We build handling cells for foundries and machine shops and sell them from a catalogue.
We need a six-axis floor robot with its own two-jaw gripper, to move castings between pallets, machines and conveyors.

1. Volume is 1,000 a year. The factory cost of arm and gripper should stay below 32,000 dollars.
2. It carries 210 kg at the tool flange, gripper included, and reaches 2,695 mm from its turning axis to the wrist centre.
3. Moved alone, the three main axes reach at least 75°/s and the three wrist axes 90°/s. Repeatability is ±0.2 mm.
4. It serves a full circle without a dead sector. Wherever over-travel would damage cables or structure, a mechanical stop survives a run-in at full speed and load.
5. Arm and gripper weigh at most 1,450 kg and are set down by crane in one piece.
6. The base bolts to our floor frame: eight M24 anchors in four pairs, on the diagonals 422 mm from the centre, 58 mm apart in each pair. Base and connector housing fit within 1,050 by 950 mm.
7. The tool flange follows ISO 9409-1-125-6-M10.
8. Our cabinet runs on three-phase 400 V. It has three servo drives of 14 A and three of 5 A, 24 V brake outputs, and takes position data over one RS-485 line. Mean draw is at most 5 kW. The tool gets 24 V at 3 A; there is no compressed air.
9. On loss of power, all axes and the jaws hold.
10. The gripper opens to at least 250 mm, closes to less than 5 mm within 5 seconds, and holds a dry 60 kg part by friction alone, three times over.
11. It works two shifts indoors, at 5 to 45 °C, in casting dust and oil mist. Motors are changed on site, and the axes' zeros are found again there with hand tools.

---

**What the shoulder has to hold**

The hard case is 210 kg at full reach. I put the shoulder 335 mm ahead of the turning axis, make the link arm 1,310 mm and the forearm 1,050 mm: together 2,695 mm. With the wrist stretched out the flange is 230 mm further, so the payload alone loads the shoulder (A2) with 210 × 9.81 × 2.59 = 5,340 Nm. I estimate the arm's own weight at another 6,000 Nm, so about 11,300 Nm in all.

For the 14 A drives I take a motor of 24 Nm at 3,000 rpm. At 75°/s the ratio may be 240 at most. With a ratio of 214 and 85% efficiency the joint gives about 4,350 Nm. Some 7,000 Nm must be balanced.

A counterweight 0.6 m behind the axis would weigh 1,190 kg, which leaves only 260 kg of the 1,450 kg. A coil spring that rises from 21 to 42 kN over 321 mm stores 13.5 kJ. At about 200 J/kg that is some 68 kg of wire before any housing. A nitrogen cylinder does the job at an estimated 62 kg complete, so I take that.

Its piston is 170 mm and its rod 45 mm, so the gas acts on 21,100 mm². At 10 bar with the link upright it pulls 21 kN; at 20 bar with the link level, 42 kN on a lever of 185 mm, or 7,800 Nm. A2 keeps about 3,500 Nm. The piston runs in a liner inside a 240 mm barrel, and the 6.5 litres between them store gas. Without that store the stroke would squeeze 7.3 litres into 0.6. In a quick move I allow 25 bar. The barrel's thinnest ends then see 2.5 × 230 / (2 × 5) = 58 MPa, and the four M12 tie rods 100 kN / (4 × 84 mm²) = 298 MPa, so they are 42CrMo4. Preload, thread fatigue and gas at 45 °C have yet to be worked in. The cylinder never stands steeper than about 30°, so an oil bath would not wet the seals all round. Piston and gland each have two U-cups with grease shut in between.

**Elbow and wrist**

Stretched level, the elbow (A3) carries 2,640 Nm of payload and an estimated 860 Nm of wrist. That is close enough to A2's share for the same motor and reducer to serve both, and the cost aim decides for that. The turning axis (A1) takes the same motor with a hollow reducer, ratio 210. All six reducers are cycloidal with their own main bearings; planetary sets with ordinary play would spend the repeatability at 2.7 m.

The three wrist motors could sit at the wrist. At 11.9 kg each, some 0.9 m out, they would add 315 Nm to A3. On the back of the arm housing they take 110 Nm off it, and the wrist stays slim. Three 126 mm motors cannot share one axis, so they stand in a row at 165 mm pitch. The middle one drives A6 straight through. The outer two drive jointed shafts that each lean inward by 12°, and toothed belts bring them onto the forearm's axis. A gear train would need another oil-tight case there. Mitre gears turn two drives into the fork's cheeks, where belts run to the A5 axis. Ratios are 180, 165 and 100. Motors of 8 Nm then give A4 1,200 and A5 1,100 Nm; A6 is held to 600 Nm by its reducer. The payload at the flange asks 210 × 9.81 × 0.23 = 474 Nm of A5.

**A full circle with a hard stop**

A fixed lug and buffers use up part of the circle. So the carousel's lug drags a loose cast ring, whose nose meets polyurethane buffers on the base; A1 gets ±185°. Of the two buffers at each end one lies inside the lug's path and one outside, so the blow passes straight through the nose. At the drive's peak of 7,800 Nm they see about 5.7 MPa on average. A2, A3 and A5 have polyurethane blocks one degree past their range. A4 and A6 need none, since slip rings carry the tool's line through them.

**Iron below, aluminium above**

At 1,000 a year I choose sand castings for the large bodies; weldments would need long seams, stress relief and the same machining. Base, carousel and link arm are ductile iron. The link arm could be aluminium, but at the same section it would bend more than twice as far, and the mass limit allows iron. Its wall is 12 mm. The arm housing and fork are A356, because iron weighs 2.6 times as much and A2 would carry it. The small swinging housing that carries A6 is iron again. Casting asks for draft, even walls, and openings for the cores; the link arm has two 80 mm holes for that. Round parts of the wrist are turned, the guard is spun, and the connector box is cut and bent from sheet. The anchors stand in pockets inside the foot's outline, which keeps the footprint small.

**Jaws without air**

Jaws on rails would expose long tracks to casting dust. I hang each jaw on parallel links with pins in plain bushes. A 9 Nm gear motor turns a ball screw of 5 mm lead, which gives about 9,700 N. Each jaw's pair of cranks passes on half: 4,850 × 75 × cos 20° / 212 = 1,610 N at the closed jaw, or about 1,560 N after friction. The supply gives 72 W, so the jaws travel unloaded and squeeze at a crawl: 8.5 A at 6 V is 51 W. A ball screw runs back under load, so the motor's brake keeps the grip.

**Cables, assembly, service**

The trunk, 36 mm thick, rises through A1's hollow centre with its 82 mm bore and twists there. It crosses to the link arm in a hose, climbs inside it, and loops to a holder on the arm housing. A board in a sealed cell of the base reads the resolvers and reports over RS-485.

The base gets its ring and guard first, then the carousel with its reducer, the link arm and the arm housing. The counterbalance is pinned at both ends before it is charged. The wrist's drive is built on a bench. Gripper, harness, the connector box's lid and the anchors come last. Side covers open the cheek belts, and a window lets the input belts be gauged. Each axis motor comes off with four screws, once its axis is propped, because the brake goes with it; A2 and A3 are drained of oil first. All six axes find zero with a gauge in a notch; A6's sits in a plate on its reducer's case and looks at the tool flange's rim.

**Check against the brief**

- Cost: not costed yet; quotes are needed. Shared motors and reducers, sand castings and laser-cut gripper plates serve it.
- Reach: met, 2,695 mm.
- Payload: missed as a continuous rating in one group of poses. In forward reach A2 is within its 4,350 Nm. With the link leaning back, upright or slightly forward and the forearm pointing backward, the cylinder adds to the load or relieves it too little, and I estimate up to 6,620 Nm. That is under the 12,000 Nm peak, so these poses are for passing through or for standing on the brake. Lasting work there asks 6,620 / (214 × 0.85) = 36 Nm of the motor, too much for your 14 A drives. The manual therefore has A1 turn the arm round, so that such work lies in forward reach. You have yet to say whether that will do; if not, A2 needs a larger motor, reducer and drive.
- Speed: met; 3,000 rpm gives 86, 84, 84, 100, 109 and 180°/s.
- Repeatability: to be tested.
- Full circle: met, 370°. Run-in on the stops: not shown. 5.7 MPa only balances the drive; the payload alone adds ½ × 210 × (2.925 × 1.5)² = 2,020 J, so buffer travel and peak force have to be worked out, then tested.
- Mass: met, 1,285 kg by estimate. Four M16 lifting threads in the carousel take the folded robot.
- Floor frame and footprint: met; base and connector box measure 911 by 806 mm.
- Flange: missed. Screws, pin and pilot follow the standard, but the rim is 150 mm, not 160, and must grow; A6's gauge then moves out.
- Supply: rated drive and tool current met; mean draw to be tested. Peak torque asks about 38 and 15 A for a moment, which your drives' data must confirm.
- Power loss: axes met with the cylinder charged, missed without its gas; jaws not shown, as their brake needs a rating above 9,700 × 0.005 / (2π) = 7.7 Nm at the screw. A2's brake holds 60 × 214 = 12,800 Nm, against 6,620 Nm with gas. Without gas, full reach asks an estimated 11,300 Nm, a thin margin that has to be tested. A2 needs a stronger brake, sized to stop and hold the loaded arm even if nobody has noticed that the gas is gone; its current, the motor's length and the jolt on the reducer, which allows 12,000 Nm in normal stops, have to be worked out.
- Gripper: opening, closing and time met; the hold by friction to be tested. It opens to 278 mm and closes to 3 mm in 52 / 12 = 4.3 s. With a friction of 0.7 it holds 2 × 1,560 × 0.7 = 2,180 N, or 74 kg three times over.
- Dust, mist and heat: to be tested. The gripper's bare screw and guide rods need a bellows first.
- Two shifts: open; the life of reducers, bearings and belts has to be calculated.
- Service: motors and zeros met. With marks alone, half a millimetre missed by eye at the flange's 75 mm radius would turn the tool by 0.4°, so A6 has a notch and a gauge like the others.

Some weak spots remain. Parts above 60 kg must not hang on friction, however slowly they move, because the 74 kg rest on a guessed friction. A plate under the gripper's lamps allows only dry parts up to 60 kg. Fingers with steel tips that reach under the part must then replace those with glued rubber pads, and the jaws must point down; the tips' strength and the room they take on a pallet have to be worked out. With the wrist level, A5's rating alone limits a part in the jaws to about 110 kg. The gas charge shows only on a gauge, read at service. A shrink hole may remain in the link arm's thick shoulder, so I have the first castings sectioned.

The model that follows still has the old A2 brake, the 150 mm flange, no bellows and only rubber pads. Brake, flange and bellows hold up the robot's release. The steel tips can follow, because the gripper's plate keeps it to 60 kg until then.

design.py (build123d, millimetres) builds the pieces and their assembly, and ends with product, the parts list, where each made piece names the folder of its shop programs. Its other words: bodies: what moves as one, the first standing still; joins: how the copies of a body hold; joints: a tree, each at 0 in the pose drawn; stops: copies that meet at the end of a range; loops: pins that close a linkage; couples: gears, screws, belts and cables; followers: pushed along until they touch; order: each copy with the way it comes from, and how far; show: about six seconds of the product at work; stands: false if it is held, hung or bolted down; mounted: what a wall, door or bench holds; pushed: stays until it is moved on; yearly: how many are made in a year; spec: the ratings, loads, sizes and flows of such a product; drives: what moves each axis; tools: tool points with their payload; harnesses: wires and cables with their ends, holds and runs, cut to length; tolerances: datums, sizes and fits that matter, by piece. Part 1 of 6:

FILE: design.py
"""Six-axis floor robot, 210 kg payload and 2,695 mm reach, with a two-jaw linkage gripper."""

import math
from bisect import bisect
from collections import namedtuple
from itertools import accumulate

from build123d import *


# ================================================================ Sizes

# Axes
A2_X, A2_Z = 335, 785
LINK = 1310  # A2 to A3
DROP = 55  # A3 down to the forearm's axis
FOREARM = 1050  # A3 to the wrist centre
HAND = 230  # wrist centre to the flange's face
BASE_TURN, LEAN, DIP, TOOL_TURN = 26, 7.5, 18.5, 27
DRAFT, PRESS, LEAD_IN = 1, 0.01, 1.5  # degrees; a bearing ring's interference; the chamfer that an O-ring enters by
EDGE_BREAK = 0.5  # on the cut edges that a hand reaches, where a piece is too large to tumble

# End stops and mastering
BUFFER_W, BUFFER_H, SHORT_BUFFER_H, OVERRUN = 60, 68, 34, 1  # a buffer is met so many degrees past the controller's range
STOP_IN, STOP_OUT, STOP_HALF, FOOT_PEG, HEAD_PEG, A2_LUG_TOP, A3_LUG_TOP = 171, 226, 24, 140, -130, 80, 34
A1_LUG_AT, A1_LUG_HALF, A1_LUG_IN, A1_LUG_OUT, A1_LUG_UNDER = 90, 11, 281, 312, 150
TRAIL_BORE, TRAIL_D, TRAIL_SEAT_D, TRAIL_T, TRAIL_H, TRAIL_HALF = 313, 420, 370, 18, 65, 6
A1_BUFFER_RADII, A1_BUFFER_W, A1_BUFFER_L, A1_BUFFER_SCREW = (239, 335), 40, 100, 80
GAUGE_L, WRIST_GAUGE_L, GAUGE_GAP, NOTCH_D = 70, 24, 2, 8

# Lifting points: threads in flat cast faces for swivel rings of 1.5 t, plugged once the robot stands
LIFT_M, LIFT_THREAD, LIFT_BOSS_D, LIFT_PLUG_SUNK = 16, 30, 36, 1.5

# Base
FOOT_R, FOOT_FLAT, FOOT_RIM, FOOT_TOP, FOOT_TOP_R, FOOT_WALL, FOOT_LIFT = 465, 403, 42, 122, 386, 16, 3
ANCHOR_R, ANCHOR_APART, ANCHOR_SEAT, POCKET_BACK, POCKET_W = 422, 58, 44, 390, 132
A1_SEAT, A1_BOSS_D, A1_BOSS_UNDER, A1_PILOT, A1_PLATE_D = 130, 320, 85, 150, 620
TUNNEL_W, TUNNEL_X = 220, -335
GUARD_R, GUARD_TOP_R, GUARD_LIP_R, GUARD_TOP, GUARD_T, GUARD_POST_R = 382, 364, 318, 270, 2, 336
BOX_W, BOX_TOP, BOX_FLOOR, BOX_BACK, BOX_SLANT, BOX_T, BOX_FLOOR_END = 366, 212, 5, -508, 12, 3, -412
LID_W, LID_H, LID_T, LID_UP, GASKET_T = 354, 150, 5, 118, 2
BOX_COVER_BACK, BOX_COVER_W = -440, 354
RDC_W, RDC_H, RDC_SHIFT, STANDOFF = 170, 80, 20, 12
CELL_AT, CELL_W, CELL_H, CELL_L, ENTRY_D, SIGNALS_D = 56, 220, 100, 62, 40, 16  # the resolver board's sealed cell
DRAIN_Z, DRAIN_NOTCH = 68, 40

# Carousel
DISC_R, DISC_UNDER, DISC_TOP, DRUM_R, DRUM_TOP, SKIN = 408, 285, 335, 332, 440, 14
CHEEK_NEAR, CHEEK_FAR, TOWER_TOP = -62, 205, 1105
TOWER = [(-330, DISC_TOP - 5), (332, DISC_TOP - 5), (332, DRUM_TOP + 4), (530, 745, 150), (530, TOWER_TOP, 230), (165, TOWER_TOP, 170), (-5, 880, 500), (-200, 768, 600),
         (-438, 682, 12), (-528, 432, 20), (-528, 402), (-330, 402)]
HOOD_X, HOOD_R = 115, 110
OUTER_Y, OUTER_T, OUTER_TOP = -400, 50, 660
OUTER_WALL = [(-195, DISC_UNDER), (-10, DISC_UNDER), (-10, DISC_TOP - 2), (-328, OUTER_TOP, 10), (-450, OUTER_TOP, 10), (-481, 516, 8), (-598, 516, 6), (-592, 400), (-195, 400, 16)]
TROUGH_BACK, TROUGH_UNDER, TROUGH_TOP = -592, 400, 516
BRIDGE = [(-270, -360), (-118, -360), (-118, -354), (-152, -330, 20), (-96, -304), (-270, -160)]  # carries the counterbalance's pull from the outer wall into the drum's roof
A1_CASE_SEAT, A1_MOTOR_SEAT, A1_MOTOR_ANGLE = 280, 401, 154
A2_SEAT, A2_MOTOR_SEAT, A2_MOTOR_WALL = -48, 192, 36
FEED_RIB_X, FEED_RIB_W, FEED_RIB_T = 300, 70, 46  # inside the far cheek, feeds the A2 motor's wall from a riser on the hood
HOSE_D, HOSE_HOLE, HOSE_GUIDE_L = 48.5, 66, 70  # seats squeeze the conduit by 0.6
CHEEK_HOSE, CHEEK_WINDOW = (240, 550), (215, 500)

# Link arm: rows along it (z, x from, x to), and its faces across
LINK_ROWS = [(-152, -220, 166), (120, -238, 178), (290, -222, 166), (480, -196, 160), (690, -178, 160), (860, -174, 172), (1090, -186, 196), (LINK + 207, -207, 207)]
LINK_OUT, LINK_PARTING, LINK_IN, LINK_WALL = -315, -172, -135, 12
LINK_FULL = (5, 3.2)
FOOT_END_R, HEAD_R = 172, 207
POCKET_FLOOR, FOOT_FACE, HEAD_FACE, HUB_BORE, HUB_D, CUP_D = -215, -189, -219, 152, 256, 338
LAND_BORE, LAND_D, LAND_H, HUB_BOSS, FOOT_RECESS = 192, 250, 3, 26, 286
HEAD_POCKET = [(-98, 1078, 14), (98, 1078, 14), (158, 1235, 200), (140, LINK + 144, 135), (-140, LINK + 144, 135), (-158, 1235, 200)]
FOOT_POCKET = [(-330, -260), (260, -260), (260, 145), (8, 145, 6), (2, 205, 14), (-100, 172, 200), (-190, 95), (-330, 95)]
HOSE_Y, FOOT_HOSE, HEAD_HOSE = -265, (52, 145), (0, 1078)
EYE_AT, LUG_R, LUG_OUT = (-227, 40), 56, -280
CAST_SLOT_W, SLOT_W, EYE_PAD_D = 60, 54, 60  # the eye lies between two milled pads
LUG_WEB = [(-222, 40), (-190, 14), (-156, 28, 10), (-156, 135), (-206, 112, 10)]
COVER_D, COVER_T, COVER_PCD = 188, 14, 174

# Arm housing: rows along the forearm (x, half height, half width, fullness)
ARM_BACK, ARM_FRONT, TUBE_R, ARM_WALL = -180, 515, 123, 13
ARM_ROWS = [(ARM_BACK - 4, 246, 90, 6), (-80, 248, 94, 6), (50, 220, 94, 6), (170, 172, 94, 5.5), (300, 130, 96, 4.5), (400, 121, 96, 2.9), (430, 119, 96, 2.7)]
TUBE_X, RIM_T, RIM_H, RIM_W = 400, 22, 252, 96  # where the flat sides end in the round tube; the rim of the motors' plate
MOTOR_PITCH = 165
A3_SEAT, A3_MOTOR_SEAT, A3_SEAL = -95, 70, -32
HOLDER_AT, HOLDER_W, HOLDER_H, HOLDER_L, HOLDER_PITCH = (240, 45, 205), 96, 40, 60, 76
ACCESS_X, ACCESS_D, ACCESS_Y, ACCESS_RIM, ACCESS_T = 330, 80, 112, 100, 3
ARCH_W, ARCH_BACK, ARCH_H, ARCH_CROWN, ARCH_SPAN = 36, 28, 48, 31, 64  # feeds the lifting boss from the A3 motor's pad, over the upper jointed shaft

# Servo motors: flange square, length, spigot, bolt circle, screw, flange thickness, shaft, key, rotor
Motor = namedtuple("Motor", "side length spigot pcd screw flange shaft shaft_l key rotor rotor_l")
MAIN_MOTOR = Motor(192, 310, 180, 215, 12, 14, 32, 58, 10, 110, 130)
WRIST_MOTOR = Motor(126, 272, 110, 130, 8, 10, 24, 50, 8, 66, 130)

# Reducers
A1_CASE_D, A1_FLANGE_D, A1_CASE_PCD, A1_CARRIER_PCD, A1_TUBE, A1_UNIT = 380, 440, 412, 240, 90, 34.5
A1_MODULE, A1_PINION, A1_WHEEL = 2, 23, 140
RV_CASE_D, RV_FLANGE_D, RV_CASE_PCD, RV_CARRIER_PCD, RV_FLANGE, RV_OUT, RV_BACK, RV_PINS = 280, 325, 303, 224, 30, 65, 59, 56
RV_MODULE, RV_PINION, RV_WHEEL, RV_RING, RV_ECCENTRIC = 1.25, 20, 76, 192, 70
A4_UNIT, A5_UNIT, A6_UNIT = 144, 132, 100

# Wrist; x from A3 along the forearm as far as the neck, then from the wrist centre
PLATE_T, PILOT, PLATE_PILOT, HOUSING_BORE, HOUSING_FRONT, WRIST_PCD = 15, 5, 196, 208, 692, 226
A4_BODY_D, A4_FLANGE_D, A4_BACK, A4_FLANGE, A4_PCD, A4_CARRIER_D, NECK_PCD = 176, 206, 615, 27, 191, 160, 132
NECK_X, NECK_D, NECK_PILOT = 746, 164, 80
SCALLOP_D, SCALLOP_L = 18, 20
WINDOW_X, WINDOW_D, WINDOW_FLAT = 584, 70, 111
FORK_BACK, FORK_R, FORK_HALF, FORK_SLOT, SLOT_BACK, SLOT_R, BELT_FLOOR, BELT_ROOM_R, GEAR_ROOM = -273, 103, 136, 82, -175, 45, 97, 93, 74
SIDE_COVER_T, SIDE_COVER_POCKET, SIDE_SCREW_R, SIDE_SCREW_PITCH = 14, 9.5, 98, 48
OIL_ROOM = 106
CROSS_X, INPUT_OFFSET, INPUT_SLACK, INPUT_TAKE_UP, BELT_STEP = -220, 64.7, 3, 0.8, 30
ROLLER_D, ROLLER_HUB, ROLLER_THROW, ROLLER_GRIP, ROLLER_BEND, BELT_BACK = 60, 26, 3, 38, 18.1, 1.8
BARREL_R, BARREL_HALF, SNOUT_D, SNOUT_L = 95, 80, 158, 110
A5_BODY_D, A5_FLANGE_D, A5_PCD, A5_FACE, A5_TOP, A5_CARRIER_D, A5_CARRIER_PCD = 164, 184, 175, 35, 119, 140, 112
A6_PCD, A6_CASE_END, A6_CARRIER_D, A6_CARRIER_PCD = 141, 178, 104, 62
FLANGE_D, FLANGE_T, FLANGE_PCD, FLANGE_PILOT = 150, 24, 125, 80  # ISO 9409-1-125-6-M10
CARTRIDGE_D, CARTRIDGE_NOSE, CARTRIDGE_FLANGE, CARTRIDGE_PCD = 68, 60, 87, 78
SUPPORT_SPIGOT, SUPPORT_LAND, SUPPORT_FLANGE, SUPPORT_PCD = 78, 75, 98, 89  # the cartridge that also carries A5's second bearing
SUPPORT_AT, SUPPORT_D, SUPPORT_W, SUPPORT_SEAL = 47, 95, 18, 10  # roller bearing NU1012, which lets A5 float, behind a shaft seal
INPUT_D, INPUT_FLANGE, INPUT_PCD = 56, 76, 66  # the input shafts' cartridges
BEARING_W, INPUT_BEARING, BEARING_IN, BEARING_OUT, GEAR_SEAT, PULLEY_SEAT = 14, 12, 56, 112, 32, 23  # along a belt shaft, from the bevels' apex
PULLEY_BEARING_W, OIL_SEAL_AT, OIL_SEAL_D, OIL_SEAL_W = 15, 78, 50, 7  # in the fork's cartridges
TUBE_D, TUBE_BEARING_D, TUBE_BEARING_W, TUBE_SEAL_D, TUBE_SEAL_BACK = 32, 47, 9, 42, 119  # the A5 tube, its bearings 6906 and its shaft seal
DRIVE_PIN, DRIVE_PIN_L, DRIVE_PIN_SUNK = 4, 20, 12  # turns a slip ring's rotor
BELT_PITCH, PULLEY_HUB, INPUT_BELT_W, CHEEK_BELT_W, SMALL_PULLEY, LARGE_PULLEY, CHEEK_PULLEY = 5, 8, 25, 20, 32, 40, 44  # HTD 5M
A5_BEVEL, A6_BEVEL = (2.5, 25, 10.5), (2, 22, 10)  # module, teeth, face
GEAR_BEARING_AT, GEAR_BEARING_BORE, GEAR_BEARING_D, GEAR_BEARING_W = 27, 25, 37, 7  # bearing 6805 between the A6 shaft's gear and the A5 tube's
JOINT_BACK, JOINT_FRONT = -80, 395  # the joints of the jointed shafts

# Counterbalance; z from the trunnions toward the eye
TRUNNION = (-393, -207, 625)
CYL_D, CYL_BACK, CYL_FRONT, END_T, TIE_D, TIE_PCD, EAR_R = 240, -122, 322, 15, 12, 260, 13
CYL_WALL, CYL_SEAT, END_SPIGOT, LINER_D, LINER_SEAT, LINER_BORE = 6, 230, 10, 180, 178, 170
RING_D, RING_W, ROD_D, PISTON_T, PISTON_TO_EYE, EYE_SHANK, EYE_W, PIN_D, TRUNNION_SEAT = 286, 60, 45, 56, 575, 110, 40, 40, 45  # piston and pins

# Gripper; z up, with 0 at the flange, the jaws open along y
GRIP_W, GRIP_H, GRIP_WALL, GRIP_CORNER, ADAPTER_T, ADAPTER_EDGE, PORT_AT, DECK_LEDGE = 240, 250, 6, 12, 15, 3, 109, 2
PLUG_HOLE, PLUG_WELL_D, PLUG_WELL = 24, 42, 11  # room round the M12 plug's coupling nut
DECK_TOP, DECK_T, DECK_CHAMFER, DECK_SCREW_PITCH = -215, 20, 0.8, 70
LAMP_Z, LAMP_Y, LAMP_PITCH, LAMP_SUNK, DRIVER_W, DRIVER_H = -103, -9, 33, 2, 140, 90
OUTER_PIVOT, INNER_PIVOT, BAR_L, BAR_OPEN, BAR_W, BAR_T, BAR_SLOT = (108, -300), (65, -360), 212, 41, 92, 20, 54
BAR_WINDOW_X, BAR_WINDOW_L, BAR_WINDOW_W = (75, 180), 34, 18  # the upper window begins beyond the forks, where a cranked link bends most
FINGER_X, FINGER_T, TIP_IN, TIP_DROP, TIP_R, TIP_H = 29, 15, 83, 110, 25, 66
CRANK_L, CRANK_LEG, CHEEK_X, CHEEK_T, FINGER_PIN, SPACER_Z, SPACER_W, SCREW_LEAD = 75, 30, 47, 12, 10, -396, 28, 5  # crank and screw
SCREW_D, SCREW_SEAT, SCREW_END, SCREW_FLAT, SCREW_BEARING_D, SCREW_BEARING_W, SCREW_BEARING_SUNK, SCREW_OPENING = 16, 12, 10, 3.5, 42, 25, 12, 33
GEARMOTOR_W, GEARMOTOR_D, GEARMOTOR_L, GEARMOTOR_FLANGE, GEARMOTOR_SPIGOT = 74, 72, 165, 8, 2
GUIDE_ROD_X, GUIDE_ROD_D, GUIDE_ROD_L, GUIDE_ROD_SUNK, GUIDE_BUSH_L, YOKE_W, YOKE_H, STOP_WASHER_T = 33, 16, 175, 8.5, 20, 28, 60, 8  # the crosshead's guide
HOME_Z, HOME_W, HOME_L, HOME_GAP = -315, 8, 40, 1  # the home switch

# Standard parts
PITCH = {3: 0.5, 4: 0.7, 5: 0.8, 6: 1, 8: 1.25, 10: 1.5, 12: 1.75, 16: 2, 20: 2.5, 24: 3}
CLEARANCE = {3: 3.4, 4: 4.5, 5: 5.5, 6: 6.6, 8: 9, 10: 11, 12: 13.5, 16: 17.5, 20: 22, 24: 25}
HEAD = {3: 5.5, 4: 7, 5: 8.5, 6: 10, 8: 13, 10: 16, 12: 18, 16: 24, 20: 30}
HEX_KEY = {3: 2.5, 4: 3, 5: 4, 6: 5, 8: 6, 10: 8, 12: 10, 16: 14, 20: 17}
BUSH_PRESS = 0.05  # the oversize that wrapped bushes and drawn-cup needle bearings are sold with
KEY = {5: (5, 3), 6: (6, 3.5), 8: (7, 4), 10: (8, 5)}  # DIN 6885: width -> height, depth in the shaft


# ================================================================ Features

def sin(a):
    return math.sin(math.radians(a))


def cos(a):
    return math.cos(math.radians(a))


def tan(a):
    return math.tan(math.radians(a))


X, Y, Z = Vector(1, 0, 0), Vector(0, 1, 0), Vector(0, 0, 1)
HERE, FLIP = Location(), Rot(180, 0, 0)


def up(z):
    return Pos(0, 0, z)


def spin(angle):
    return Rot(0, 0, angle)


def spot(point, out, side=None):
    """A place whose z points along out and whose x points along side."""
    return Location(Plane(point, x_dir=side or (Y if abs(out.X) > 0.9 else X), z_dir=out))


def side_view(y):
    """A place to draw (x, z) outlines in, at that y; its z points to -y."""
    return spot((0, y, 0), -Y)


def circle_of(place, pcd, angles, start=0):
    """Places on a pitch circle: so many, or at those angles."""
    angles = [start + 360 * k / angles for k in range(angles)] if isinstance(angles, int) else angles
    return [place * spin(a) * Pos(pcd / 2, 0, 0) for a in angles]


def shifted(places, z):
    return [p * up(z) for p in places]


def within(frame, places):
    return [frame * p for p in places]


def outline(points, place=HERE):
    """A face through the points (x, y) or (x, y, corner radius)."""
    corners = []
    for before, (x, y, *radius), after in zip(points[-1:] + points[:-1], points, points[1:] + points[:1]):
        p = Vector(x, y)
        if not radius:
            corners.append([p])
            continue
        a, b = (Vector(*before[:2]) - p).normalized(), (Vector(*after[:2]) - p).normalized()
        half = math.acos(a.dot(b)) / 2
        leg = radius[0] / math.tan(half)
        corners.append([p + a * leg, p + (a + b).normalized() * (radius[0] / math.sin(half) - radius[0]), p + b * leg])
    edges = []
    for corner, following in zip(corners, corners[1:] + corners[:1]):
        if len(corner) == 3:
            edges.append(Edge.make_three_point_arc(*corner))
        if (following[0] - corner[-1]).length > 1e-6:
            edges.append(Edge.make_line(corner[-1], following[0]))
    face = Face(Wire(edges))
    return place * (face if face.normal_at().Z > 0 else -face)


def oblong(x0, x1, y0, y1, r=0):
    return [(x, y, r) if r else (x, y) for x, y in ((x0, y0), (x1, y0), (x1, y1), (x0, y1))]


def square(side, r=0):
    return oblong(-side / 2, side / 2, -side / 2, side / 2, r)


def polar(r, angle, *rounding):
    return (r * cos(angle), r * sin(angle), *rounding)


def sector(inner, outer, first, last, rounding=4):
    """A lug between two radii, with radial faces at both angles."""
    middle = (first + last) / 2
    inner /= cos((last - first) / 4)
    return [polar(inner, first, rounding), polar(outer, first, rounding), polar(outer, middle, outer / 2), polar(outer, last, rounding), polar(inner, last, rounding),
            polar(inner, middle, inner / 2)]


def hexagon(across_flats):
    return [(across_flats / 2 / cos(30) * cos(60 * k), across_flats / 2 / cos(30) * sin(60 * k)) for k in range(6)]


def grown(points, by):
    """An anticlockwise outline, offset outward."""
    result = []
    for before, (x, y, *radius), after in zip(points[-1:] + points[:-1], points, points[1:] + points[:1]):
        a, b = Vector(x - before[0], y - before[1]).normalized(), Vector(after[0] - x, after[1] - y).normalized()
        shift = Vector(a.Y + b.Y, -a.X - b.X) * (by / (1 + a.dot(b)))
        result.append((x + shift.X, y + shift.Y, *(max(r + math.copysign(1, a.cross(b).Z) * by, 1) for r in radius)))
    return result


def prism(points, z0, z1, place=HERE, draft=0):
    """The outline at z0, extruded to z1; with draft it narrows on the way."""
    first = outline(points, up(z0))
    if draft:
        last = outline(grown(points, -abs(z1 - z0) * tan(draft)), up(z1))
        return place * Solid.make_loft([first.outer_wire(), last.outer_wire()], ruled=True)
    return place * Solid.extrude(first, Z * (z1 - z0))


def block(x0, x1, y0, y1, z0, z1, place=HERE):
    return prism(oblong(x0, x1, y0, y1), z0, z1, place)


def spun(points, place=HERE):
    """The outline (radius, z), revolved about z."""
    return place * Solid.revolve(outline(points, side_view(0)), 360, Axis.Z)


def disc(d, z0, z1, place=HERE, draft=0):
    return spun([(0, z0), (d / 2, z0), (d / 2 - abs(z1 - z0) * tan(draft), z1), (0, z1)], place)


def boss(d, stock, height, place):
    """A drafted boss whose machined face, of that diameter, lies at the place."""
    return disc(d - 2 * stock * tan(2), stock, -height, place, draft=-2)


def lead_in(d, place, above=0, size=LEAD_IN):
    """The chamfer at the mouth of a bore that runs against the place's z."""
    return disc(d + 2 * (size + above), above, -size - 1, place, draft=45)


def sleeve(bore, d, z0, z1, place=HERE):
    return spun(oblong(bore / 2, d / 2, z0, z1), place)


def cut(*solids):
    add(list(solids), mode=Mode.SUBTRACT)


def stepped(z, *steps, edge=0.5, bore=False):
    """A turned contour (radius, z) from z through steps (diameter, to z), with its outside corners chamfered."""
    way, points = -1 if bore else 1, []
    for k, (d, end) in enumerate(steps):
        rises = [way * (d - steps[i][0]) / 2 if 0 <= i < len(steps) else 9 for i in (k - 1, k + 1)]
        first, last = (min(edge, rise / 2) if d and rise > 0 else 0 for rise in rises)
        points += [(d / 2 - way * first, z), (d / 2, z + first)] if first else [(d / 2, z)]
        points += [(d / 2, end - last), (d / 2 - way * last, end)] if last else [(d / 2, end)]
        z = end
    return points


def bored(z, *steps, edge=0.5):
    return stepped(z, *steps, edge=edge, bore=True)


Round = namedtuple("Round", "outside bore", defaults=[()])


def turned(shape, place=HERE):
    inside = list(shape.bore) or [(0, shape.outside[0][1]), (0, shape.outside[-1][1])]
    return spun(list(shape.outside) + inside[::-1], place)


# A hole starts at its place and runs against that place's z.
Drilling = namedtuple("Drilling", "place d depth tap ream length flat sink pitch", defaults=[0, 0, 0, False, 0, 0])


def drilled(places, d, depth):
    return [Drilling(p, d, depth) for p in places]


def clear(places, m, depth, countersunk=False):
    return [Drilling(p, CLEARANCE[m], depth + 0.5, sink=round(2.24 * m + 0.2, 1) * countersunk) for p in places]


def tapped(places, m, depth, sink=0):
    return [Drilling(p, round(m - PITCH[m] + 0.01, 1), depth + 3 * PITCH[m], tap=m, length=depth, sink=sink) for p in places]


def reamed(places, d, depth):
    return [Drilling(p, d - (0.2 if d <= 13 else 0.5), depth + 0.5, ream=d, length=depth) for p in places]


def notches(places):
    """The cones that a gauge cartridge's plunger dips into at an axis's zero."""
    return drilled(places, NOTCH_D, 0.5)


def counterbored(places, d, depth):
    return [Drilling(p, d, depth, flat=True) for p in places]


def lifting_points(places, depth=LIFT_THREAD):
    return tapped(places, LIFT_M, depth)


def drill(holes):
    for flat in (True, False):
        tools = []
        for h in (h for h in holes if h.flat == flat):
            r, wide = h.d / 2, (h.tap or h.ream or h.d) / 2
            mouth = [(0, 2), (h.sink / 2, 2), (h.sink / 2, 0), (wide, wide - h.sink / 2)] if h.sink else [(0, 2), (wide, 2)]
            step = [(wide, -h.length), (r, -h.length)] if h.length else []
            tools.append(spun(mouth + step + [(r, -h.depth), (0, -h.depth - (0 if flat else r / tan(59)))], h.place))
        if tools:
            cut(*tools)


# A keyway lies along z, on the +x side of a shaft of diameter d.
Keyway = namedtuple("Keyway", "d width middle length")


def key_seat(k):
    return spot((k.d / 2 - KEY[k.width][1], 0, k.middle), X, Z)


def key_outline(width, length):
    return oblong(-length / 2, length / 2, -width / 2, width / 2, width / 2)


def shaft_keyway(k):
    return prism(key_outline(k.width, k.length), 0, 10, key_seat(k))


def keyway_top(d, width):
    return d / 2 + KEY[width][0] - KEY[width][1] + 0.3


def keyed_bore(d, width, z0, z1):
    return disc(d, z0, z1).fuse(block(0, keyway_top(d, width), -width / 2, width / 2, z0, z1))


def tooth_half_angle(module, teeth, r, backlash):
    def involute(a):
        return math.tan(a) - a
    base = module * teeth / 2 * cos(20)
    return (math.pi / 2 - backlash / module) / teeth + involute(math.radians(20)) - involute(math.acos(min(base / r, 1)))


BACKLASH = 0.08


def spur_gear(module, teeth, z0, z1):
    """Involute teeth of 20 degrees; one points along +x."""
    pitch = module * teeth / 2
    root, tip = pitch - 1.25 * module, pitch + module
    low = max(root, pitch * cos(20))

    def flank(k, side, r):
        a = 2 * math.pi * k / teeth + side * tooth_half_angle(module, teeth, r, BACKLASH)
        return Vector(r * math.cos(a), r * math.sin(a), z0)
    edges = []
    for k in range(teeth):
        for side in (-1, 1):
            edges.append(Edge.make_three_point_arc(*(flank(k, side, r) for r in (low, (low + tip) / 2, tip))))
            if low > root:
                edges.append(Edge.make_line(flank(k, side, root), flank(k, side, low)))
        edges += [Edge.make_line(flank(k, -1, tip), flank(k, 1, tip)), Edge.make_line(flank(k, 1, root), flank(k + 1, -1, root))]
    return Solid.extrude(Face(Wire(edges)), Z * (z1 - z0))


def section(x, y0, y1, z0, z1, above, below, mid, slope):
    """A casting's outline across x: widest at mid, from where both halves lean in by slope. Fullness 2 is an ellipse, 6 nearly square."""
    y, half, edges = (y0 + y1) / 2, (y1 - y0) / 2, []
    for high, power in ((z1 - mid, above), (z0 - mid, below)):
        lean = min(slope * abs(high), 0.6 * half)
        turns = [k * math.pi / 400 for k in range(401)]
        rise = [abs(math.sin(t)) ** (2 / power) if 0 < k < 400 else 0 for k, t in enumerate(turns)]
        fine = [Vector(x, y + (half - lean * r) * math.copysign(abs(math.cos(t)) ** (2 / power), math.cos(t)), mid + high * r) for t, r in zip(turns, rise)]
        run = [0, *accumulate((b - a).length for a, b in zip(fine, fine[1:]))]
        spots = [(bisect(run, s := run[-1] * k / 16) - 1, s) for k in range(1, 16)]
        points = [fine[0], *(fine[i] + (fine[i + 1] - fine[i]) * ((s - run[i]) / (run[i + 1] - run[i])) for i, s in spots), fine[-1]]
        ways = [Vector(0, -lean, way * high).normalized() * (run[-1] / 16) for way in (1, -1)]
        edges.append(Edge.make_spline(points, ways, parameters=list(range(17)), scale=False))
    return Wire(edges)


def lofted(rows, place, count=30):
    """A smooth solid along x through rows (x, y0, y1, z0, z1, fullness above, fullness below, mid), resampled at even steps."""
    steps = [math.hypot(b[0] - a[0], max(abs(v - u) for u, v in zip(a[1:5], b[1:5]))) for a, b in zip(rows, rows[1:])]
    rates = [[(v - u) / h for u, v in zip(a, b)] for a, b, h in zip(rows, rows[1:], steps)]
    slopes = [rates[0], *([2 * p * q / (p + q) if p * q > 0 else 0 for p, q in zip(a, b)] for a, b in zip(rates, rates[1:])), rates[-1]]
    even = []
    for i in range(count):
        s, k = i * sum(steps) / (count - 1), 0
        while k < len(steps) - 1 and s > steps[k]:
            s, k = s - steps[k], k + 1
        t, h = s / steps[k], steps[k]
        even.append([(1 + 2 * t) * (1 - t) ** 2 * a + t * (1 - t) ** 2 * h * p + t * t * (3 - 2 * t) * b + t * t * (t - 1) * h * q
                     for a, b, p, q in zip(rows[k], rows[k + 1], slopes[k], slopes[k + 1])])
    near = [(even[max(k - 1, 0)], even[min(k + 1, count - 1)]) for k in range(count)]
    steep = [min(math.hypot(1, max(abs(b[1] - a[1]), abs(b[2] - a[2])) / (b[0] - a[0])), 4) for a, b in near]
    return Solid.make_loft([place * section(*row, tan(1.5) * s) for row, s in zip(even, steep)])


def round_end(row, radius):
    """Rows that close a loft as a hub of that radius (negative at the far end), turned from the row's own section."""
    x, y0, y1, z0, z1, above, below, mid = row
    y, rows = (y0 + y1) / 2, []
    for f in (0.12, 0.2, 0.3, 0.4, 0.5, 0.6, 0.7, 0.8, 0.87, 0.93, 0.97, 0.99, 1):
        high, low = ((1 - (1 - f * f) ** (n / 2)) ** (1 / n) for n in (above, below))
        rows.append((x + radius * (1 - math.sqrt(1 - f * f)), y + (y0 - y) * f, y + (y1 - y) * f, mid + (z0 - mid) * low, mid + (z1 - mid) * high,
                     *(n - 0.55 * (n - 2) * math.sqrt(1 - f * f) for n in (above, below)), mid))
    return rows



BASE = spin(BASE_TURN)
LINK_AT = Pos(A2_X, 0, A2_Z) * Rot(0, LEAN, 0)
ARM = LINK_AT * up(LINK) * Rot(0, DIP - LEAN, 0) * up(-DROP)
AXIAL = ARM * spot((0, 0, 0), X, Y)  # z along the forearm
FORK = ARM * Pos(FOREARM, 0, 0)
SWING = FORK * Rot(0, -DIP, 0)
TOOL = SWING * up(-HAND) * spin(TOOL_TURN)
EYE = (LINK_AT * Pos(EYE_AT[0], TRUNNION[1], EYE_AT[1])).position
EYE_OUT = (EYE - Vector(TRUNNION)).length
CYLINDER = spot(TRUNNION, (EYE - Vector(TRUNNION)).normalized(), Y)

RANGES = {"A1": (-185 - BASE_TURN, 185 - BASE_TURN), "A2": (-56 - LEAN, 90 - LEAN), "A3": (-209 - DIP + LEAN, 65 - DIP + LEAN),
          "A4": (-350, 350), "A5": (-215 + DIP, 35 + DIP), "A6": (-350 - TOOL_TURN, 350 - TOOL_TURN)}


# ================================================================ Motors and main reducers

def motor_holes(motor, place):
    return circle_of(place * FLIP, motor.pcd, 4, 45)


def motor_socket(motor, side):
    """The mouth of an angled M23 socket: side 1 power and brake, -1 resolver."""
    return Pos(motor.side / 2 + 20, side * motor.side / 6, 75 - motor.length)


SOCKET_M, SOCKET_NOSE, PLUG_L, POTTING_D, POTTING_L = 23, 10, 64, 22, 28


def make_motor_plug():
    """The cables' screens are crimped to a ring inside it, and resin in its backshell seals and grips every jacket; z from the socket's mouth."""
    shell = PLUG_L - POTTING_L
    return make_turned(Round(stepped(-SOCKET_NOSE + 1, (28, 12), (25, shell - 4), (28, PLUG_L)), bored(-SOCKET_NOSE + 1, (SOCKET_M, 0), (0, shell), (POTTING_D, PLUG_L), edge=0)))


def motor_rooms(motor):
    """From where to where rotor, brake and resolver lie behind the flange."""
    back = -35 - motor.rotor_l
    return (back, -35), (back - 60, back - 20), (back - 95, back - 70)


def make_motor(motor):
    half, flat = motor.side / 2, motor.pcd / 2 * cos(45) - motor.screw - 2
    corner = [(half, flat, 4), (flat, flat, motor.screw), (flat, half, 4)]
    fluted = [(x * cos(a) - y * sin(a), x * sin(a) + y * cos(a), r) for a in (0, 90, 180, 270) for x, y, r in corner]
    rotor, brake, resolver = motor_rooms(motor)
    with BuildPart() as p:
        add(prism(square(motor.side, motor.screw), -motor.flange, 0))
        add(prism(fluted, -motor.length, -motor.flange))
        chamfer(p.faces().sort_by(Axis.Z)[0].edges(), 2)
        for seam in (18 - motor.length, -motor.flange - 14):  # of the end cap and the bearing shield
            cut(prism(grown(fluted, 1), seam, seam + 1.5).cut(prism(grown(fluted, -1), seam - 1, seam + 3)))
        add(turned(Round(stepped(0, (motor.spigot - 0.04, 2), (motor.spigot - 4.8, 6), (motor.spigot - 0.04, 8)))))
        add(disc(half * 0.8, -motor.length, -motor.length - 4, draft=30))
        for side in (1, -1):
            mouth = motor_socket(motor, side)
            add([disc(26, -52, -SOCKET_NOSE, mouth), disc(SOCKET_M, -SOCKET_NOSE, 0, mouth), disc(24, -22, 0, mouth * spot((0, 0, -38), X))])
        cut(disc(motor.shaft + 0.1, resolver[0] - 2, 9), disc(motor.rotor + 1.6, rotor[0] - 0.1, rotor[1] + 0.1), disc(motor.rotor, *brake), disc(52, *resolver))
        drill(clear(shifted(motor_holes(motor, HERE), motor.flange), motor.screw, motor.flange))
    return p.part


def motor_keyway(motor):
    return Keyway(motor.shaft, motor.key, motor.shaft_l / 2 + 5, motor.shaft_l - 18)


def make_motor_rotor(motor):
    rotor, _, resolver = motor_rooms(motor)
    keyway = motor_keyway(motor)
    with BuildPart() as p:
        add(turned(Round(stepped(resolver[0], (motor.shaft, rotor[0]), (motor.rotor, rotor[1]), (motor.shaft, motor.shaft_l)))))
        add(prism(key_outline(keyway.width, keyway.length), 0, KEY[motor.key][0], key_seat(keyway)))
    return p.part


def make_ring(bore, d, z0, z1):
    with BuildPart() as p:
        add(sleeve(bore, d, z0, z1))
    return p.part


def make_motor_brake(motor):
    return make_ring(motor.shaft + 0.4, motor.rotor, *motor_rooms(motor)[1])


def make_motor_resolver(motor):
    return make_ring(motor.shaft + 0.6, 52, *motor_rooms(motor)[2])


PINION_HUB_D, PINION_BORE_END = 50, 66
PINION_SET_SCREW = tapped([spot((PINION_HUB_D / 2, 0, 34), X)], 6, 9)
A1_PINION_L, A2_PINION_L, A3_PINION_L = A1_MOTOR_SEAT - A1_CASE_SEAT - 11, A2_MOTOR_SEAT - A2_SEAT + RV_OUT - 2, A3_MOTOR_SEAT - A3_SEAT + RV_OUT - 2
PINION_FACE, PINION_SHANK = 18, 30


def pinion_blank(module, teeth, length):
    """Hub on the motor's shaft, shank, a neck for the hob to run out in, and the teeth's blank; z from the motor's flange."""
    teeth_from = length - PINION_FACE
    shank = [(PINION_SHANK, teeth_from - 16)] if teeth_from > 100 else []
    return Round(stepped(10, (PINION_HUB_D, 72), *shank, (module * (teeth - 2.5) - 0.5, teeth_from), (module * (teeth + 2), length)),
                 bored(10, (MAIN_MOTOR.shaft, PINION_BORE_END - 6), (39, PINION_BORE_END), (0, length)))


def make_pinion(module, teeth, length):
    with BuildPart() as p:
        add(turned(pinion_blank(module, teeth, length)))
        cut(disc(60, length - PINION_FACE, length).cut(spur_gear(module, teeth, length - PINION_FACE - 1, length + 1)))
        cut(block(0, keyway_top(MAIN_MOTOR.shaft, MAIN_MOTOR.key), -MAIN_MOTOR.key / 2, MAIN_MOTOR.key / 2, 9, PINION_BORE_END - 4))
        drill(PINION_SET_SCREW)
    return p.part


# A1: the case turns with the carousel, the hollow carrier stands on the base.
A1_CASE_HOLES = circle_of(up(A1_CASE_SEAT) * FLIP, A1_CASE_PCD, 16, 11.25)
A1_CARRIER_HOLES = circle_of(up(A1_SEAT) * FLIP, A1_CARRIER_PCD, 12, 15)
A1_CARRIER_THREADS = tapped(A1_CARRIER_HOLES, 16, 30)
A1_DRAIN = circle_of(up(A1_SEAT) * FLIP, A1_CARRIER_PCD, [-90])
A1_CENTRES = A1_MODULE * (A1_PINION + A1_WHEEL) / 2
A1_MOTOR = spot((A1_CENTRES * cos(A1_MOTOR_ANGLE), A1_CENTRES * sin(A1_MOTOR_ANGLE), A1_MOTOR_SEAT), -Z)


def make_a1_case():
    with BuildPart() as p:
        add(turned(Round(stepped(A1_SEAT + 20, (A1_CASE_D - 10, A1_CASE_SEAT - RV_FLANGE), (A1_FLANGE_D, A1_CASE_SEAT), (A1_CASE_D - 0.06, A1_CASE_SEAT + 3),
                                 (A1_CASE_D - 4.8, A1_CASE_SEAT + 7), (A1_CASE_D - 0.06, A1_CASE_SEAT + 10)),
                         bored(A1_SEAT + 20, (A1_BOSS_D + 0.1, 169.95), (A1_BOSS_D + 20.1, 265.05), (A1_BOSS_D + 0.1, A1_CASE_SEAT + 10)))))
        drill(clear(shifted(A1_CASE_HOLES, RV_FLANGE), 12, RV_FLANGE))
    return p.part


def make_a1_carrier():
    with BuildPart() as p:
        add(turned(Round(stepped(A1_SEAT - 6, (A1_PILOT - 0.04, A1_SEAT), (TRAIL_BORE - 3, A1_SEAT + TRAIL_T + 1), (A1_BOSS_D, 170), (A1_BOSS_D + 20, 265),
                                 (A1_BOSS_D, A1_CASE_SEAT + 8), (A1_TUBE + 20, A1_CASE_SEAT + 11.95),
                                 (A1_TUBE, A1_CASE_SEAT + 28.05), (A1_TUBE + 8, A1_CASE_SEAT + 32), (A1_TUBE, DISC_TOP + 18)),
                         bored(A1_SEAT - 6, (A1_TUBE + 30, 250), (A1_TUBE - 8, DISC_TOP + 18), edge=2))))
        drill(A1_CARRIER_THREADS + drilled(A1_DRAIN, 12, 50))
    return p.part


def make_a1_centre_gear():
    with BuildPart() as p:
        add(spur_gear(A1_MODULE, A1_WHEEL, A1_CASE_SEAT + 12, A1_CASE_SEAT + 28))
        cut(disc(A1_TUBE + 0.08, A1_CASE_SEAT, DISC_TOP))
    return p.part


# A2 and A3 share one reducer; z from the case's seat toward the link arm.
RV_CASE_HOLES = circle_of(HERE, RV_CASE_PCD, 16, 11.25)
RV_CARRIER_HOLES = circle_of(up(RV_OUT), RV_CARRIER_PCD, [side + 36 + 18 * k for side in (0, 180) for k in (0, 1, 2, 4, 5, 6)])
RV_DOWELS = circle_of(up(RV_OUT), RV_CARRIER_PCD, 2, 90)
RV_CARRIER_THREADS = tapped(RV_CARRIER_HOLES, 16, 30)
RV_CRANKS = circle_of(HERE, RV_MODULE * (RV_PINION + RV_WHEEL), 2)
RV_NOTCH = spot((RV_FLANGE_D / 2, 0, 23), X)
A2_CASE, A3_CASE = spot((A2_X, A2_SEAT, A2_Z), -Y), spot((0, A3_SEAT, DROP), -Y)  # on the carousel, on the arm housing
A2_CARRIER, A3_CARRIER = spot((0, A2_SEAT, 0), -Y), spot((0, A3_SEAT, LINK), -Y)  # on the link arm
A2_MOTOR, A3_MOTOR = spot((A2_X, A2_MOTOR_SEAT, A2_Z), -Y, -Z), spot((0, A3_MOTOR_SEAT, DROP), -Y)
WRIST_MOTORS = [spot((ARM_BACK, 0, z), X) for z in (MOTOR_PITCH, -MOTOR_PITCH, 0)]  # A4, A5, A6


def make_main_case():
    with BuildPart() as p:
        add(turned(Round(stepped(-RV_BACK, (RV_CASE_D - 12, -12), (RV_CASE_D - 0.06, -8), (RV_CASE_D - 4.8, -4), (RV_CASE_D - 0.06, 0), (RV_FLANGE_D, RV_FLANGE),
                                 (RV_CASE_D, RV_OUT - 5)),
                         bored(-RV_BACK, (230.1, -39.95), (RV_RING + 0.1, -0.05), (HUB_D + 10.1, 40.05), (HUB_D + 0.1, RV_OUT - 5)))))
        drill(clear(shifted(RV_CASE_HOLES, RV_FLANGE), 12, RV_FLANGE) + notches([spin(FOOT_PEG) * RV_NOTCH]))
    return p.part


def make_main_carrier():
    with BuildPart() as p:
        add(turned(Round(stepped(2 - RV_BACK, (230, -40), (RV_RING, 0), (HUB_D + 10, 40), (HUB_D, RV_OUT)), bored(2 - RV_BACK, (40, RV_OUT)))))
        for crank in RV_CRANKS:
            cut(turned(Round(stepped(-50.05, (36.1, -38.05), (RV_ECCENTRIC + 0.1, -1.95), (36.1, 30.05), (30.06, RV_OUT - 20), (100, RV_OUT + 1), edge=0)), crank))
        drill(RV_CARRIER_THREADS + reamed(RV_DOWELS, 12, 15))
    return p.part


def make_main_crank():
    with BuildPart() as p:
        add(turned(Round(stepped(-50, (36, -38), (RV_ECCENTRIC, -2), (36, 30), (30, RV_OUT - 2)))))
        add(spur_gear(RV_MODULE, RV_WHEEL, RV_OUT - 18, RV_OUT - 4))
    return p.part


# ================================================================ End stops

def buffer_seat(inner, face, side, k=0):
    """Under the k-th block behind a radial face at that angle, on that side of it."""
    return spin(face) * Pos(inner + BUFFER_W / 2, side * (k + 0.5) * BUFFER_W, 0)


def lug_faces(peg_angle, turns):
    """Where a peg's buffers, now about peg_angle, are met."""
    return peg_angle + min(turns) - STOP_HALF - OVERRUN, peg_angle + max(turns) + STOP_HALF + OVERRUN


# A2 and A3: a wedge on the link arm backs two polyurethane blocks, which meet cast lugs. The screws only keep the blocks in place.
PEG_SIDE = [tuple((spin(STOP_HALF) * Pos(r, -BUFFER_W - 1.5, 0)).position)[:2] for r in (STOP_IN, STOP_IN + BUFFER_W - 2)]
PEG = [(x, -y, 3) for x, y in PEG_SIDE] + [(x, y, 3) for x, y in PEG_SIDE[::-1]]
A2_FRONT, A2_REAR = lug_faces(FOOT_PEG - LEAN, [-a for a in RANGES["A2"]])
A3_UPPER, A3_LOWER = lug_faces(HEAD_PEG + DIP - LEAN + 360, RANGES["A3"])
A2_LUGS = [[polar(STOP_IN + 6, A2_FRONT - 28, 4), polar(STOP_IN + 20, A2_FRONT - 28, 4), polar(STOP_OUT, A2_FRONT, 4), polar(STOP_IN + 6, A2_FRONT, 4)],
           sector(STOP_IN, STOP_OUT, A2_REAR, A2_REAR + 16)]
A3_LUG = sector(STOP_IN, STOP_OUT, A3_LOWER - 360, A3_UPPER)
# A1 turns more than once round: the carousel's lug drags a loose ring's nose on to two buffers on the base. One lies inside the lug's path and one outside,
# so the blow goes straight through the nose, and the ring only guides it.
TRAIL_AT = A1_LUG_AT + 180
TRAIL_TURN = (RANGES["A1"][1] - RANGES["A1"][0]) / 2 + OVERRUN - 180 + A1_LUG_HALF + TRAIL_HALF
A1_LUG = sector(A1_LUG_IN, A1_LUG_OUT, A1_LUG_AT - A1_LUG_HALF, A1_LUG_AT + A1_LUG_HALF)
TRAIL_NOSE = sector(TRAIL_D / 2 - 20, A1_BUFFER_RADII[1] + A1_BUFFER_W / 2 + 4, -TRAIL_HALF, TRAIL_HALF)
TRAIL_GUSSET = [polar(TRAIL_D / 2 + out, angle, 4) for out, angle in ((-12, -20), (8, 0.5 - TRAIL_HALF), (8, TRAIL_HALF - 0.5), (-12, 20))]
A1_STOP_FACES = [(TRAIL_AT + side * (TRAIL_TURN + TRAIL_HALF), side) for side in (1, -1)]
A1_BUFFER = oblong(-A1_BUFFER_SCREW, A1_BUFFER_L - A1_BUFFER_SCREW, -A1_BUFFER_W / 2, A1_BUFFER_W / 2)
A1_BUFFERS = [spin(face) * Pos(r, side * A1_BUFFER_SCREW, FOOT_TOP) * spin(side * 90) for face, side in A1_STOP_FACES for r in A1_BUFFER_RADII]
ABUTMENT_FACE = A1_BUFFER_L + 0.5
INNER_ABUTMENT = [(194, ABUTMENT_FACE, 5), (259, ABUTMENT_FACE, 3), (222, 165, 10), (167, 140, 10)]
OUTER_ABUTMENT = [(304, ABUTMENT_FACE, 5), (357, ABUTMENT_FACE, 3), (335, 158, 100), (300, 215, 10), (254, 196, 10), (283, 148, 100)]
ABUTMENTS = [([(x, side * y, r) for x, y, r in points[::side]], spin(face)) for face, side in A1_STOP_FACES for points in (INNER_ABUTMENT, OUTER_ABUTMENT)]


def buffer_hole(height):
    return [Drilling(up(height), CLEARANCE[8], height + 0.5, sink=18.1)]


def make_buffer(height):
    return make_plate(square(BUFFER_W), height, buffer_hole(height))


def make_a1_buffer():
    return make_plate(A1_BUFFER, BUFFER_H, buffer_hole(BUFFER_H))


def make_trailing_stop():
    with BuildPart() as p:
        add([disc(TRAIL_D, 0, TRAIL_T, spin(180), draft=2), prism(TRAIL_GUSSET, 0, TRAIL_T, draft=2)])
        add(prism(TRAIL_NOSE, 0, TRAIL_H, draft=1.2))
        cut(disc(TRAIL_BORE, 0, TRAIL_T, draft=-2))
    return p.part


def make_gauge_cartridge(length):
    """The notch that it looks at is the origin."""
    with BuildPart() as p:
        add(turned(Round(stepped(GAUGE_GAP, (4, GAUGE_GAP + 3), (12, GAUGE_GAP + length)))))
        add([prism(hexagon(14), 0, 5, up(GAUGE_GAP + length)), disc(13, 5, 12, up(GAUGE_GAP + length))])
    return p.part

# ================================================================ Base

DIAGONALS = [spin(45 + 90 * k) for k in range(4)]
ANCHORS = [d * Pos(ANCHOR_R, s * ANCHOR_APART / 2, ANCHOR_SEAT) for d in DIAGONALS for s in (1, -1)]
SOLE = oblong(380, 452, -70, 70, 10)
GUARD_POSTS = circle_of(up(GUARD_TOP), 2 * GUARD_POST_R, 3, A1_LUG_AT)
BOX_POSTS = [Pos(-381, s * 145, BOX_TOP - BOX_T) for s in (1, -1)]
BOX_POST = oblong(-15, 13, -26, 26, 8)
BOX_SCREWS = [post * Pos(-2, s * 13, 0) for post in BOX_POSTS for s in (1, -1)]
BASE_CLIP = spot((-285, -31, A1_BOSS_UNDER), -Z, Y)
BASE_EARTH = spot((-285, 70, A1_BOSS_UNDER), -Z, -X)
BASE_TOOLING = circle_of(up(FOOT_TOP), 540, (20, 70, 105, 140, 195, 240, 310, 345))  # drains, which also hold the casting on the machine
BASE_TOOLING_HOLES = drilled(BASE_TOOLING, 8, FOOT_TOP - A1_BOSS_UNDER)
A1_GAUGE = spin(A1_LUG_AT) * spot((A1_LUG_OUT - 0.6, 0, 235), X)  # through a post of the guard, at the carousel's lug
BASE_LIFTS = circle_of(up(FOOT_TOP), 560, 2)  # for the bare casting, under the guard
DRAIN_PORT = A1_DRAIN[0] * up(A1_SEAT - A1_BOSS_UNDER)
BASE_HOLES = (clear(ANCHORS, 24, ANCHOR_SEAT) + clear(shifted(A1_CARRIER_HOLES, A1_SEAT - A1_BOSS_UNDER), 16, A1_SEAT - A1_BOSS_UNDER)
              + tapped(GUARD_POSTS + BOX_SCREWS + [BASE_CLIP, BASE_EARTH], 8, 18) + tapped(A1_BUFFERS, 8, 22) + tapped([A1_GAUGE * up(GUARD_POST_R + 14 - A1_LUG_OUT)], 12, 32)
              + [Drilling(DRAIN_PORT, 14, A1_SEAT - A1_BOSS_UNDER + 1, tap=16, length=16)] + lifting_points(BASE_LIFTS, FOOT_TOP - A1_BOSS_UNDER + 1))


def foot_cone(inset):
    cone = spun([(0, FOOT_LIFT), (FOOT_R - inset, FOOT_LIFT), (FOOT_R - 1 - inset, FOOT_RIM - inset / 2, 6), (FOOT_TOP_R - inset / 2, FOOT_TOP - inset, 6),
                 (0, FOOT_TOP - inset)])
    return cone & prism(square(2 * (FOOT_FLAT - inset)), FOOT_LIFT, FOOT_TOP + 1, draft=3)


def base_casting(stock=0):
    with BuildPart() as room:
        add(foot_cone(FOOT_WALL))
        cut(disc(A1_PLATE_D, A1_BOSS_UNDER + 4, FOOT_TOP), sleeve(A1_CARRIER_PCD - 32, A1_CARRIER_PCD + 32, A1_BOSS_UNDER - stock, FOOT_TOP),
            *(disc(32, -30, stock, seat) for seat in (BASE_CLIP, BASE_EARTH)))
        for diagonal in DIAGONALS:
            cut(prism(oblong(POCKET_BACK - FOOT_WALL, 480, -84, 84, 12), 0, FOOT_TOP, diagonal))
            cut(*(block(150, 380, y - 7, y + 7, 20, FOOT_TOP, diagonal) for y in (-50, 50)))
    with BuildPart() as p:
        add(foot_cone(0))
        cut(room.part)
        for diagonal in DIAGONALS:
            cut(prism(oblong(POCKET_BACK + 3, 500, -POCKET_W / 2, POCKET_W / 2, 14), ANCHOR_SEAT, FOOT_TOP + 5, diagonal, draft=-2))
            add(prism(SOLE, FOOT_LIFT, -stock, diagonal))
        add(disc(TRAIL_SEAT_D, A1_SEAT + stock, FOOT_TOP - 1, draft=-2))
        add([prism(points, FOOT_TOP - 1, FOOT_TOP + BUFFER_H, place, draft=1.2) for points, place in ABUTMENTS])
        cut(prism(oblong(-DRAIN_NOTCH / 2, DRAIN_NOTCH / 2, -30, DRAIN_Z + 18, 15), 0, 34, side_view(FOOT_FLAT + 2)))
        add([disc(24, stock, FOOT_TOP - GUARD_TOP - 1, post, draft=-2) for post in GUARD_POSTS])
        add([prism(BOX_POST, stock, -135, post, draft=-DRAFT) for post in BOX_POSTS])
        cut(disc(A1_PILOT - 6, 0, A1_SEAT + 9), prism(oblong(-480, TUNNEL_X, -TUNNEL_W / 2, TUNNEL_W / 2, 15), 0, FOOT_TOP + 1))
    return p.part


def make_base():
    with BuildPart() as p:
        add(base_casting())
        cut(disc(A1_PILOT, A1_SEAT - 8, A1_SEAT + 1))
        drill(BASE_HOLES + BASE_TOOLING_HOLES)
    return p.part


def make_drain_pipe():
    """From the port under the A1 reducer to a cap in the notch of the foot's wall."""
    along = spot((0, 0, A1_BOSS_UNDER - DRAIN_Z), X)
    length = FOOT_FLAT - 6 - A1_CARRIER_PCD / 2
    with BuildPart() as p:
        add([disc(16, -12, 0), prism(hexagon(22), 0, A1_BOSS_UNDER - DRAIN_Z + 10), disc(12, 0, length - 14, along), prism(hexagon(19), length - 14, length, along)])
        cut(disc(10, -12, A1_BOSS_UNDER - DRAIN_Z + 6), disc(9, 0, length - 4, along))
    return p.part


GUARD_H = GUARD_TOP - FOOT_TOP - 1
GUARD_AT = up(GUARD_TOP) * FLIP
GUARD_HOLES = (clear(within(GUARD_AT.inverse(), shifted(GUARD_POSTS, GUARD_T)), 8, GUARD_T)
               + drilled([GUARD_AT.inverse() * A1_GAUGE * up(GUARD_TOP_R + 6 - A1_LUG_OUT)], 16, 8))
GUARD_SLOPE, GUARD_BEND = math.degrees(math.atan2(GUARD_R - GUARD_TOP_R, GUARD_H)), 6


def make_ring_guard():
    """Drawn as it is spun, lip down."""
    inside = [(GUARD_LIP_R, 0), (GUARD_TOP_R - GUARD_T, 0, GUARD_BEND), (GUARD_R - GUARD_T, GUARD_H)]
    outside = [(GUARD_R - GUARD_T + GUARD_T * cos(GUARD_SLOPE), GUARD_H - GUARD_T * sin(GUARD_SLOPE)),
               (GUARD_TOP_R - GUARD_T + GUARD_T * tan(45 - GUARD_SLOPE / 2), -GUARD_T, GUARD_BEND + GUARD_T), (GUARD_LIP_R, -GUARD_T)]
    with BuildPart() as p:
        add(spun(inside + outside))
        drill(GUARD_HOLES)
    return p.part


BOX_BEND = 3
BOX_TOP_BACK = BOX_BACK + (BOX_TOP - BOX_FLOOR) * tan(BOX_SLANT)
BOX_FRONT, BOX_ARC_R = -328, 374
BOX_OUTSIDE = [(BOX_FRONT + 10, BOX_TOP), (BOX_TOP_BACK, BOX_TOP, BOX_BEND + BOX_T), (BOX_BACK, BOX_FLOOR, BOX_BEND + BOX_T), (BOX_FRONT + 10, BOX_FLOOR)]
BOX_PANEL = Pos(BOX_BACK, 0, BOX_FLOOR) * Rot(0, BOX_SLANT, 0) * spot((0, 0, LID_UP), -X, -Y)  # the middle of the lid's seat, outside
CELL = Pos(CELL_AT, 0, 0)
CELL_OUTSIDE = oblong(-CELL_W / 2, CELL_W / 2, -CELL_H / 2, CELL_H / 2, 2 * BOX_T)
CELL_ENTRY, RDC_SEAT = Pos(28 - CELL_W / 2, 4, 0), Pos(RDC_SHIFT, 0, 0) * spin(180)
BOX_WINDOWS = [[(x + CELL_AT, y, r) for x, y, r in grown(CELL_OUTSIDE, -BOX_T)], oblong(22 - LID_W / 2, CELL_AT - CELL_W / 2 - 12, 20 - LID_H / 2, LID_H / 2 - 20, 10)]
LID = oblong(-LID_W / 2, LID_W / 2, -LID_H / 2, LID_H / 2, 6)
LID_SCREWS = [Pos(x * (LID_W / 2 - 11), y * (LID_H / 2 - 11), 0) for x in (-1, 0, 1) for y in (-1, 1)]
RDC_SCREWS = [Pos(x * (RDC_W / 2 - 5), y * (RDC_H / 2 - 5), 0) for x in (-1, 1) for y in (-1, 1)]
BOX_NUT_HOLES = drilled(within(BOX_PANEL, LID_SCREWS), 6.4, BOX_T + 1)
LID_HOLES = clear(shifted(LID_SCREWS, LID_T), 5, LID_T, countersunk=True)
STANDOFF_HOLES = drilled(within(RDC_SEAT, shifted(RDC_SCREWS, BOX_T)), 4.2, BOX_T + 1)
BOX_COVER_TIP = -math.sqrt(BOX_ARC_R ** 2 - (BOX_COVER_W / 2) ** 2)
BOX_COVER = [(BOX_COVER_BACK, -BOX_COVER_W / 2, 4), (BOX_COVER_TIP, -BOX_COVER_W / 2), (BOX_ARC_R ** 2 / BOX_COVER_TIP, 0, BOX_ARC_R - 2), (BOX_COVER_TIP, BOX_COVER_W / 2),
             (BOX_COVER_BACK, BOX_COVER_W / 2, 4)]
BOX_SIDE = [(BOX_BACK + BOX_T / cos(BOX_SLANT) + BOX_T * tan(BOX_SLANT), BOX_FLOOR + BOX_T, BOX_BEND), (-FOOT_FLAT - 3, BOX_FLOOR + BOX_T), (-FOOT_FLAT, 70),
            (-341, FOOT_TOP + 4),
            (BOX_FRONT - 2, BOX_TOP - BOX_T), (BOX_TOP_BACK + BOX_T / cos(BOX_SLANT) - BOX_T * tan(BOX_SLANT), BOX_TOP - BOX_T, BOX_BEND)]
MOTOR_INLET, DATA_INLET, DATA_INLET_D, BOX_EARTH = Pos(-442, 84, 0), Pos(-428, 180, 0), 25.4, Pos(-481, 34, 0)  # on the far side
INLET_WINDOW = oblong(-17.5, 17.5, -56, 56, 3)  # heavy-duty bulkhead housing, size 24 B
INLET_SCREWS = [Pos(x * 16, y * 65, 0) for x in (-1, 1) for y in (-1, 1)]
INLET_NUT_HOLES = drilled(within(MOTOR_INLET * FLIP, INLET_SCREWS), 5.4, BOX_T + 1)
EARTH_NUT_HOLE = drilled([BOX_EARTH * FLIP], 8.8, BOX_T + 1)
SIDE_PANEL = [(-486, 12, 5), (-410, 12, 5), (-404, 72, 10), (-362, 112, 10), (-362, 172, 5), (-462, 172, 5)]  # blanks the near side's spare cut-out


def make_connector_box():
    inside = [(0, 0), (BOX_FLOOR_END, 0), (BOX_FLOOR_END, BOX_FLOOR + BOX_T), BOX_SIDE[0], BOX_SIDE[-1], (BOX_FRONT, BOX_TOP - BOX_T), (BOX_FRONT, BOX_TOP + 1), (0, BOX_TOP + 1)]
    with BuildPart() as p:
        add(prism(BOX_OUTSIDE, 0, BOX_W, side_view(BOX_W / 2)))
        chamfer(p.faces().filter_by(Axis.Y).edges(), EDGE_BREAK)
        cut(prism(inside, 0, BOX_W, side_view(BOX_W / 2)))
        cut(disc(2 * BOX_ARC_R, BOX_TOP - 10, BOX_TOP + 1), *(prism(window, -BOX_T - 1, 1, BOX_PANEL) for window in BOX_WINDOWS))
        drill(clear(shifted(BOX_SCREWS, BOX_T), 8, BOX_T) + BOX_NUT_HOLES)
    return p.part


def make_box_side(sockets=False):
    with BuildPart() as p:
        add(prism(BOX_SIDE, 0, BOX_T))
        cut(prism(INLET_WINDOW, 0, BOX_T, MOTOR_INLET))
        if sockets:
            cut(disc(DATA_INLET_D, 0, BOX_T, DATA_INLET))
        drill(INLET_NUT_HOLES + EARTH_NUT_HOLE * sockets)
    return p.part


def make_side_panel():
    with BuildPart() as p:
        add(prism(SIDE_PANEL, 0, BOX_T))
        cut(*(disc(CLEARANCE[4], 0, BOX_T, MOTOR_INLET * s) for s in INLET_SCREWS))
    return p.part


def make_board_cell():
    with BuildPart() as p:
        add(prism(CELL_OUTSIDE, -CELL_L, 0))
        cut(prism(grown(CELL_OUTSIDE, -BOX_T), -CELL_L, 0))
    return p.part


def make_cell_back():
    with BuildPart() as p:
        add(prism(grown(CELL_OUTSIDE, -1), 0, BOX_T))
        cut(disc(ENTRY_D, 0, BOX_T, CELL_ENTRY))
        drill(STANDOFF_HOLES)
    return p.part
